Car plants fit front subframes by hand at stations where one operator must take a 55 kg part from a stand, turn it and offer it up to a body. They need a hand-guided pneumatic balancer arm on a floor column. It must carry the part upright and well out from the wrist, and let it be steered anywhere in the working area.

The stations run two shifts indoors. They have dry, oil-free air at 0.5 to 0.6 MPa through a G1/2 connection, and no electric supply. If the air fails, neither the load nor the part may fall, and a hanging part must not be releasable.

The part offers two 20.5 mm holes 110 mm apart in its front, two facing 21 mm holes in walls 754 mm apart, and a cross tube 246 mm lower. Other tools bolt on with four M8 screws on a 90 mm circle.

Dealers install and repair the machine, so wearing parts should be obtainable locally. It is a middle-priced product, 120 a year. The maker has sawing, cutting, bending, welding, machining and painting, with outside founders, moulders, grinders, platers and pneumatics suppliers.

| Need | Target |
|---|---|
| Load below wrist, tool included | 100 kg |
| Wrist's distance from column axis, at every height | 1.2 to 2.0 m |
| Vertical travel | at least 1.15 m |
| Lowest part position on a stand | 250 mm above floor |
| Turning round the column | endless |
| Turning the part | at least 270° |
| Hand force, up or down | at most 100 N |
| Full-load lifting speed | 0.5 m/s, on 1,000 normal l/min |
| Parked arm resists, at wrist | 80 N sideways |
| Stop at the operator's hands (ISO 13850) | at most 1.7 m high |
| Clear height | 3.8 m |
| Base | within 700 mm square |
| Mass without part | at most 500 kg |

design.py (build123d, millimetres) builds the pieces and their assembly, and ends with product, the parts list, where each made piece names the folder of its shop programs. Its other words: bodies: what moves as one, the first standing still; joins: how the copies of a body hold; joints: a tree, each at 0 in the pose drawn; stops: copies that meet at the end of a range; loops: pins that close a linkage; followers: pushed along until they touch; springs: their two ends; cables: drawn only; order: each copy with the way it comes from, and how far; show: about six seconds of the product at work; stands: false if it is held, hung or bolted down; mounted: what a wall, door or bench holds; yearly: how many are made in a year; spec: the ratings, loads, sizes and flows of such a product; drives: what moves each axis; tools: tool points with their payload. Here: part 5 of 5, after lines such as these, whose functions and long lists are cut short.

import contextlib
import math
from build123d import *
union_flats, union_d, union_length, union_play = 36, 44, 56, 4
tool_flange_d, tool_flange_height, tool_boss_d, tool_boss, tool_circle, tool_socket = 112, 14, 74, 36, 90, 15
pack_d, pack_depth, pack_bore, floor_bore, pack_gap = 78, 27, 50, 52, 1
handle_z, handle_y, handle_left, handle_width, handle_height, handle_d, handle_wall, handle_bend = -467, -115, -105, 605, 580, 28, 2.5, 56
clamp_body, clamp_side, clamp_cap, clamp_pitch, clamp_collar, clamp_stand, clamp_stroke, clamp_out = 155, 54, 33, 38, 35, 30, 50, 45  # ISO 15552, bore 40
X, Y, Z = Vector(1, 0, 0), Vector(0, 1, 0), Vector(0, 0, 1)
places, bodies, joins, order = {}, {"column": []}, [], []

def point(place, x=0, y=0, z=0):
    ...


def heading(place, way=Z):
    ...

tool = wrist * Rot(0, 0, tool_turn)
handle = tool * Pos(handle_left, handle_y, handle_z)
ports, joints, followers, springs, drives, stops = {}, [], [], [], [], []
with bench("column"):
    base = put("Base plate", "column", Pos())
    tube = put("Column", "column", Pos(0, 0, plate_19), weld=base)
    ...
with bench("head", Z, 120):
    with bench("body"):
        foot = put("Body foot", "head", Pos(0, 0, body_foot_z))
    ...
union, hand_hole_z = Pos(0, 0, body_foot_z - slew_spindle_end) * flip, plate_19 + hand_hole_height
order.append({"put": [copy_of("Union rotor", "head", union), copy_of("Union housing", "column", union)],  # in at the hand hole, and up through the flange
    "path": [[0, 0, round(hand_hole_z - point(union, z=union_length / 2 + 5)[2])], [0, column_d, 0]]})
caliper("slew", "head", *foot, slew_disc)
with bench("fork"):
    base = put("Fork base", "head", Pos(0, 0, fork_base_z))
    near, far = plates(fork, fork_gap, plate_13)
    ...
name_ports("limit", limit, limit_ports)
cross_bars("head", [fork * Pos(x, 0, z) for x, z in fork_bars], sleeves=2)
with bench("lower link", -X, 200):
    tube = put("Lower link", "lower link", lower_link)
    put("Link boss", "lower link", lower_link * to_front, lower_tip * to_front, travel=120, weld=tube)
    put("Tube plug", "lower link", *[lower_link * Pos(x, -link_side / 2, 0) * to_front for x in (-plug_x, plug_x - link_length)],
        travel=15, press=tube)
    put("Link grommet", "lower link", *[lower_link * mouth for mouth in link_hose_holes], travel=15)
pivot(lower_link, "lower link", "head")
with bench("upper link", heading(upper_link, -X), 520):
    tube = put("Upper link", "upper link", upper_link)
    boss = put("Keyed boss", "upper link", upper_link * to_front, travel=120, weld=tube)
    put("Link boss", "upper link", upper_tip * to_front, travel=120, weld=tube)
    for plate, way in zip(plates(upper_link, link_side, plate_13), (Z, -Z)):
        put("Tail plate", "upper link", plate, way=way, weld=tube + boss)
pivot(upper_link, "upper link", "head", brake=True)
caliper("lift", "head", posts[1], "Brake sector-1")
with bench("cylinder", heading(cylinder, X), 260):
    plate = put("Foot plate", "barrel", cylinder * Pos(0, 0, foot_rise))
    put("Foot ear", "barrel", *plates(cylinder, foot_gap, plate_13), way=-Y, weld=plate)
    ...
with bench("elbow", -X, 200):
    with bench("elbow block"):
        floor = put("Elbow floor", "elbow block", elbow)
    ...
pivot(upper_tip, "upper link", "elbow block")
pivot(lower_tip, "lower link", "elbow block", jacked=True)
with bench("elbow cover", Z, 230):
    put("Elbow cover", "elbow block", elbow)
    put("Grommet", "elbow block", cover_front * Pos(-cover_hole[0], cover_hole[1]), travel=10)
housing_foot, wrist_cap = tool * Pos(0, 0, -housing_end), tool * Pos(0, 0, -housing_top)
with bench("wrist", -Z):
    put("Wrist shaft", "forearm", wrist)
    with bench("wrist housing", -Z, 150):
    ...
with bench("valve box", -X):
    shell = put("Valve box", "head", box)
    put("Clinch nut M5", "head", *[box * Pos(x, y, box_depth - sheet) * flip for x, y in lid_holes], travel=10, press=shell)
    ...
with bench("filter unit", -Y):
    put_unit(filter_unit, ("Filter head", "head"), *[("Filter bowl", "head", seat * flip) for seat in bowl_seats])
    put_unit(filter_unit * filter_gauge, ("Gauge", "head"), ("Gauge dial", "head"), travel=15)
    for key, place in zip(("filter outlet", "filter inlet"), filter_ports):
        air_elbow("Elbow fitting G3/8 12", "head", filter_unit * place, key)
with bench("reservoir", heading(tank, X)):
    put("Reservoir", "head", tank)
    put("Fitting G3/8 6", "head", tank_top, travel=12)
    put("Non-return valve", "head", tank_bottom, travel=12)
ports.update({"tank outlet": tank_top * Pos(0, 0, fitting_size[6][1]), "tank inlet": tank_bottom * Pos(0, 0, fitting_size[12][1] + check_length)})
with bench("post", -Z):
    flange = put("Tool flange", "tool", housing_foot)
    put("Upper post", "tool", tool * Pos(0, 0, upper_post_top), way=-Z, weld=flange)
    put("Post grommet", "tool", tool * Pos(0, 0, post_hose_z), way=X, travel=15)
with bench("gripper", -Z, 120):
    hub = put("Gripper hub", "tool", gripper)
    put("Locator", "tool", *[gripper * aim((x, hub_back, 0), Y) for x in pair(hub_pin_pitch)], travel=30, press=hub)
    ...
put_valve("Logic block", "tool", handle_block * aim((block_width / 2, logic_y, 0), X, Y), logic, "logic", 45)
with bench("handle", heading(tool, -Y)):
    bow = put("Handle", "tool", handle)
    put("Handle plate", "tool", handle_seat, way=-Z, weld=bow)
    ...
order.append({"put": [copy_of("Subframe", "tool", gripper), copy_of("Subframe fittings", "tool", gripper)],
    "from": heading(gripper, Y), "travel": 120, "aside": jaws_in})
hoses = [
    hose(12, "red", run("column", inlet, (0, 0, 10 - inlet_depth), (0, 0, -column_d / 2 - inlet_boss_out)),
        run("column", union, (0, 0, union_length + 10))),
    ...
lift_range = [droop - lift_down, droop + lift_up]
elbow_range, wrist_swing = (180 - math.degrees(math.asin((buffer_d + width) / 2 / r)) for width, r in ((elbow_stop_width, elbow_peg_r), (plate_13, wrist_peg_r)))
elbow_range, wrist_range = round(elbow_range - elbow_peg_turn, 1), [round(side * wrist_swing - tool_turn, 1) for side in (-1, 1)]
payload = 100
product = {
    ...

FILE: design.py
    "stops": [
        dict(joint="lift", at=lift_range[1], between=["Upper link-1", "Stop sleeve-1"]),
        dict(joint="lift", at=lift_range[0], between=["Lower link-1", "Stop sleeve-2"]),
        *[dict(joint="elbow", at=angle, between=peg + elbow_stop) for angle, peg in zip((-elbow_range, elbow_range), elbow_pegs)],
        *[dict(joint="wrist", at=angle, between=wrist_peg + wrist_stop) for angle in wrist_range],
        dict(joint="wrist brake", at=0, between=wrist_piston + wrist_brake),
        dict(joint="wrist brake", at=pack_gap, between=top_plate + top_disc),
        *stops],
    "followers": [*followers, dict(joint="limit valve", between=["Limit plunger-1", "Lower link-1"], toward=1)],
    "springs": springs,
    "drives": [
        # The lift: bore 200, rod 40, rod side, at the limiter's 0.40 MPa, with and without seal friction. Its brake is the blocking valve with the lift caliper
        dict(joint="stroke", by=["Barrel-1", "Piston-1"], rated=11800, peak=12100, speed=110, brake=True),
        dict(joint="wrist brake", by=wrist_brake + wrist_piston, rated=1740, peak=2150, speed=50),  # a ring of 94 by 60, less its springs and seals
        *drives],
    "tools": [dict(on="Tool flange-1", at=point(housing_foot), payload_kg=payload)],
    "cables": hoses,
    "order": order,
    "show": [
        {"move": {"lift": 22, "elbow": 20}, "seconds": 1},
        {"move": {"slew": 50, "elbow": -40, "wrist": 60}, "seconds": 1.8},
        {"move": {"lift": -11}, "seconds": 1.6},
        {"move": {"left clamp": -clamp_out, "right clamp": -clamp_out}, "seconds": 0.6},
        {"move": {"left clamp": 0, "right clamp": 0}, "seconds": 0.6},
        {"move": {"slew": 0, "lift": 0, "elbow": 0, "wrist": 0}, "seconds": 1.6}],
    "stands": False,
    "mounted": ["Base plate-1"],  # on four M20 anchors of the floor
    "spec": {
        "grams": 385000,
        "mates": [["Dump valve-1", "G1/2"], ["Tool flange-1", f"PCD {tool_circle}"]],
        "flows": [{"of": "air", "bar": 6, "in": point(union, z=union_length + 16), "out": point(ports["spindle"], z=-4), "bore": 8}],
        "loads": [{"on": "Tool flange-1", "newtons": 10 * payload, "way": [0, 0, -1]},
            {"on": "Handle-1", "newtons": 300, "way": heading(tool, Y), "at": point(handle, handle_width, 0, 40 - handle_height)},
            {"in": "Barrel-1", "bar": 6}]},
}
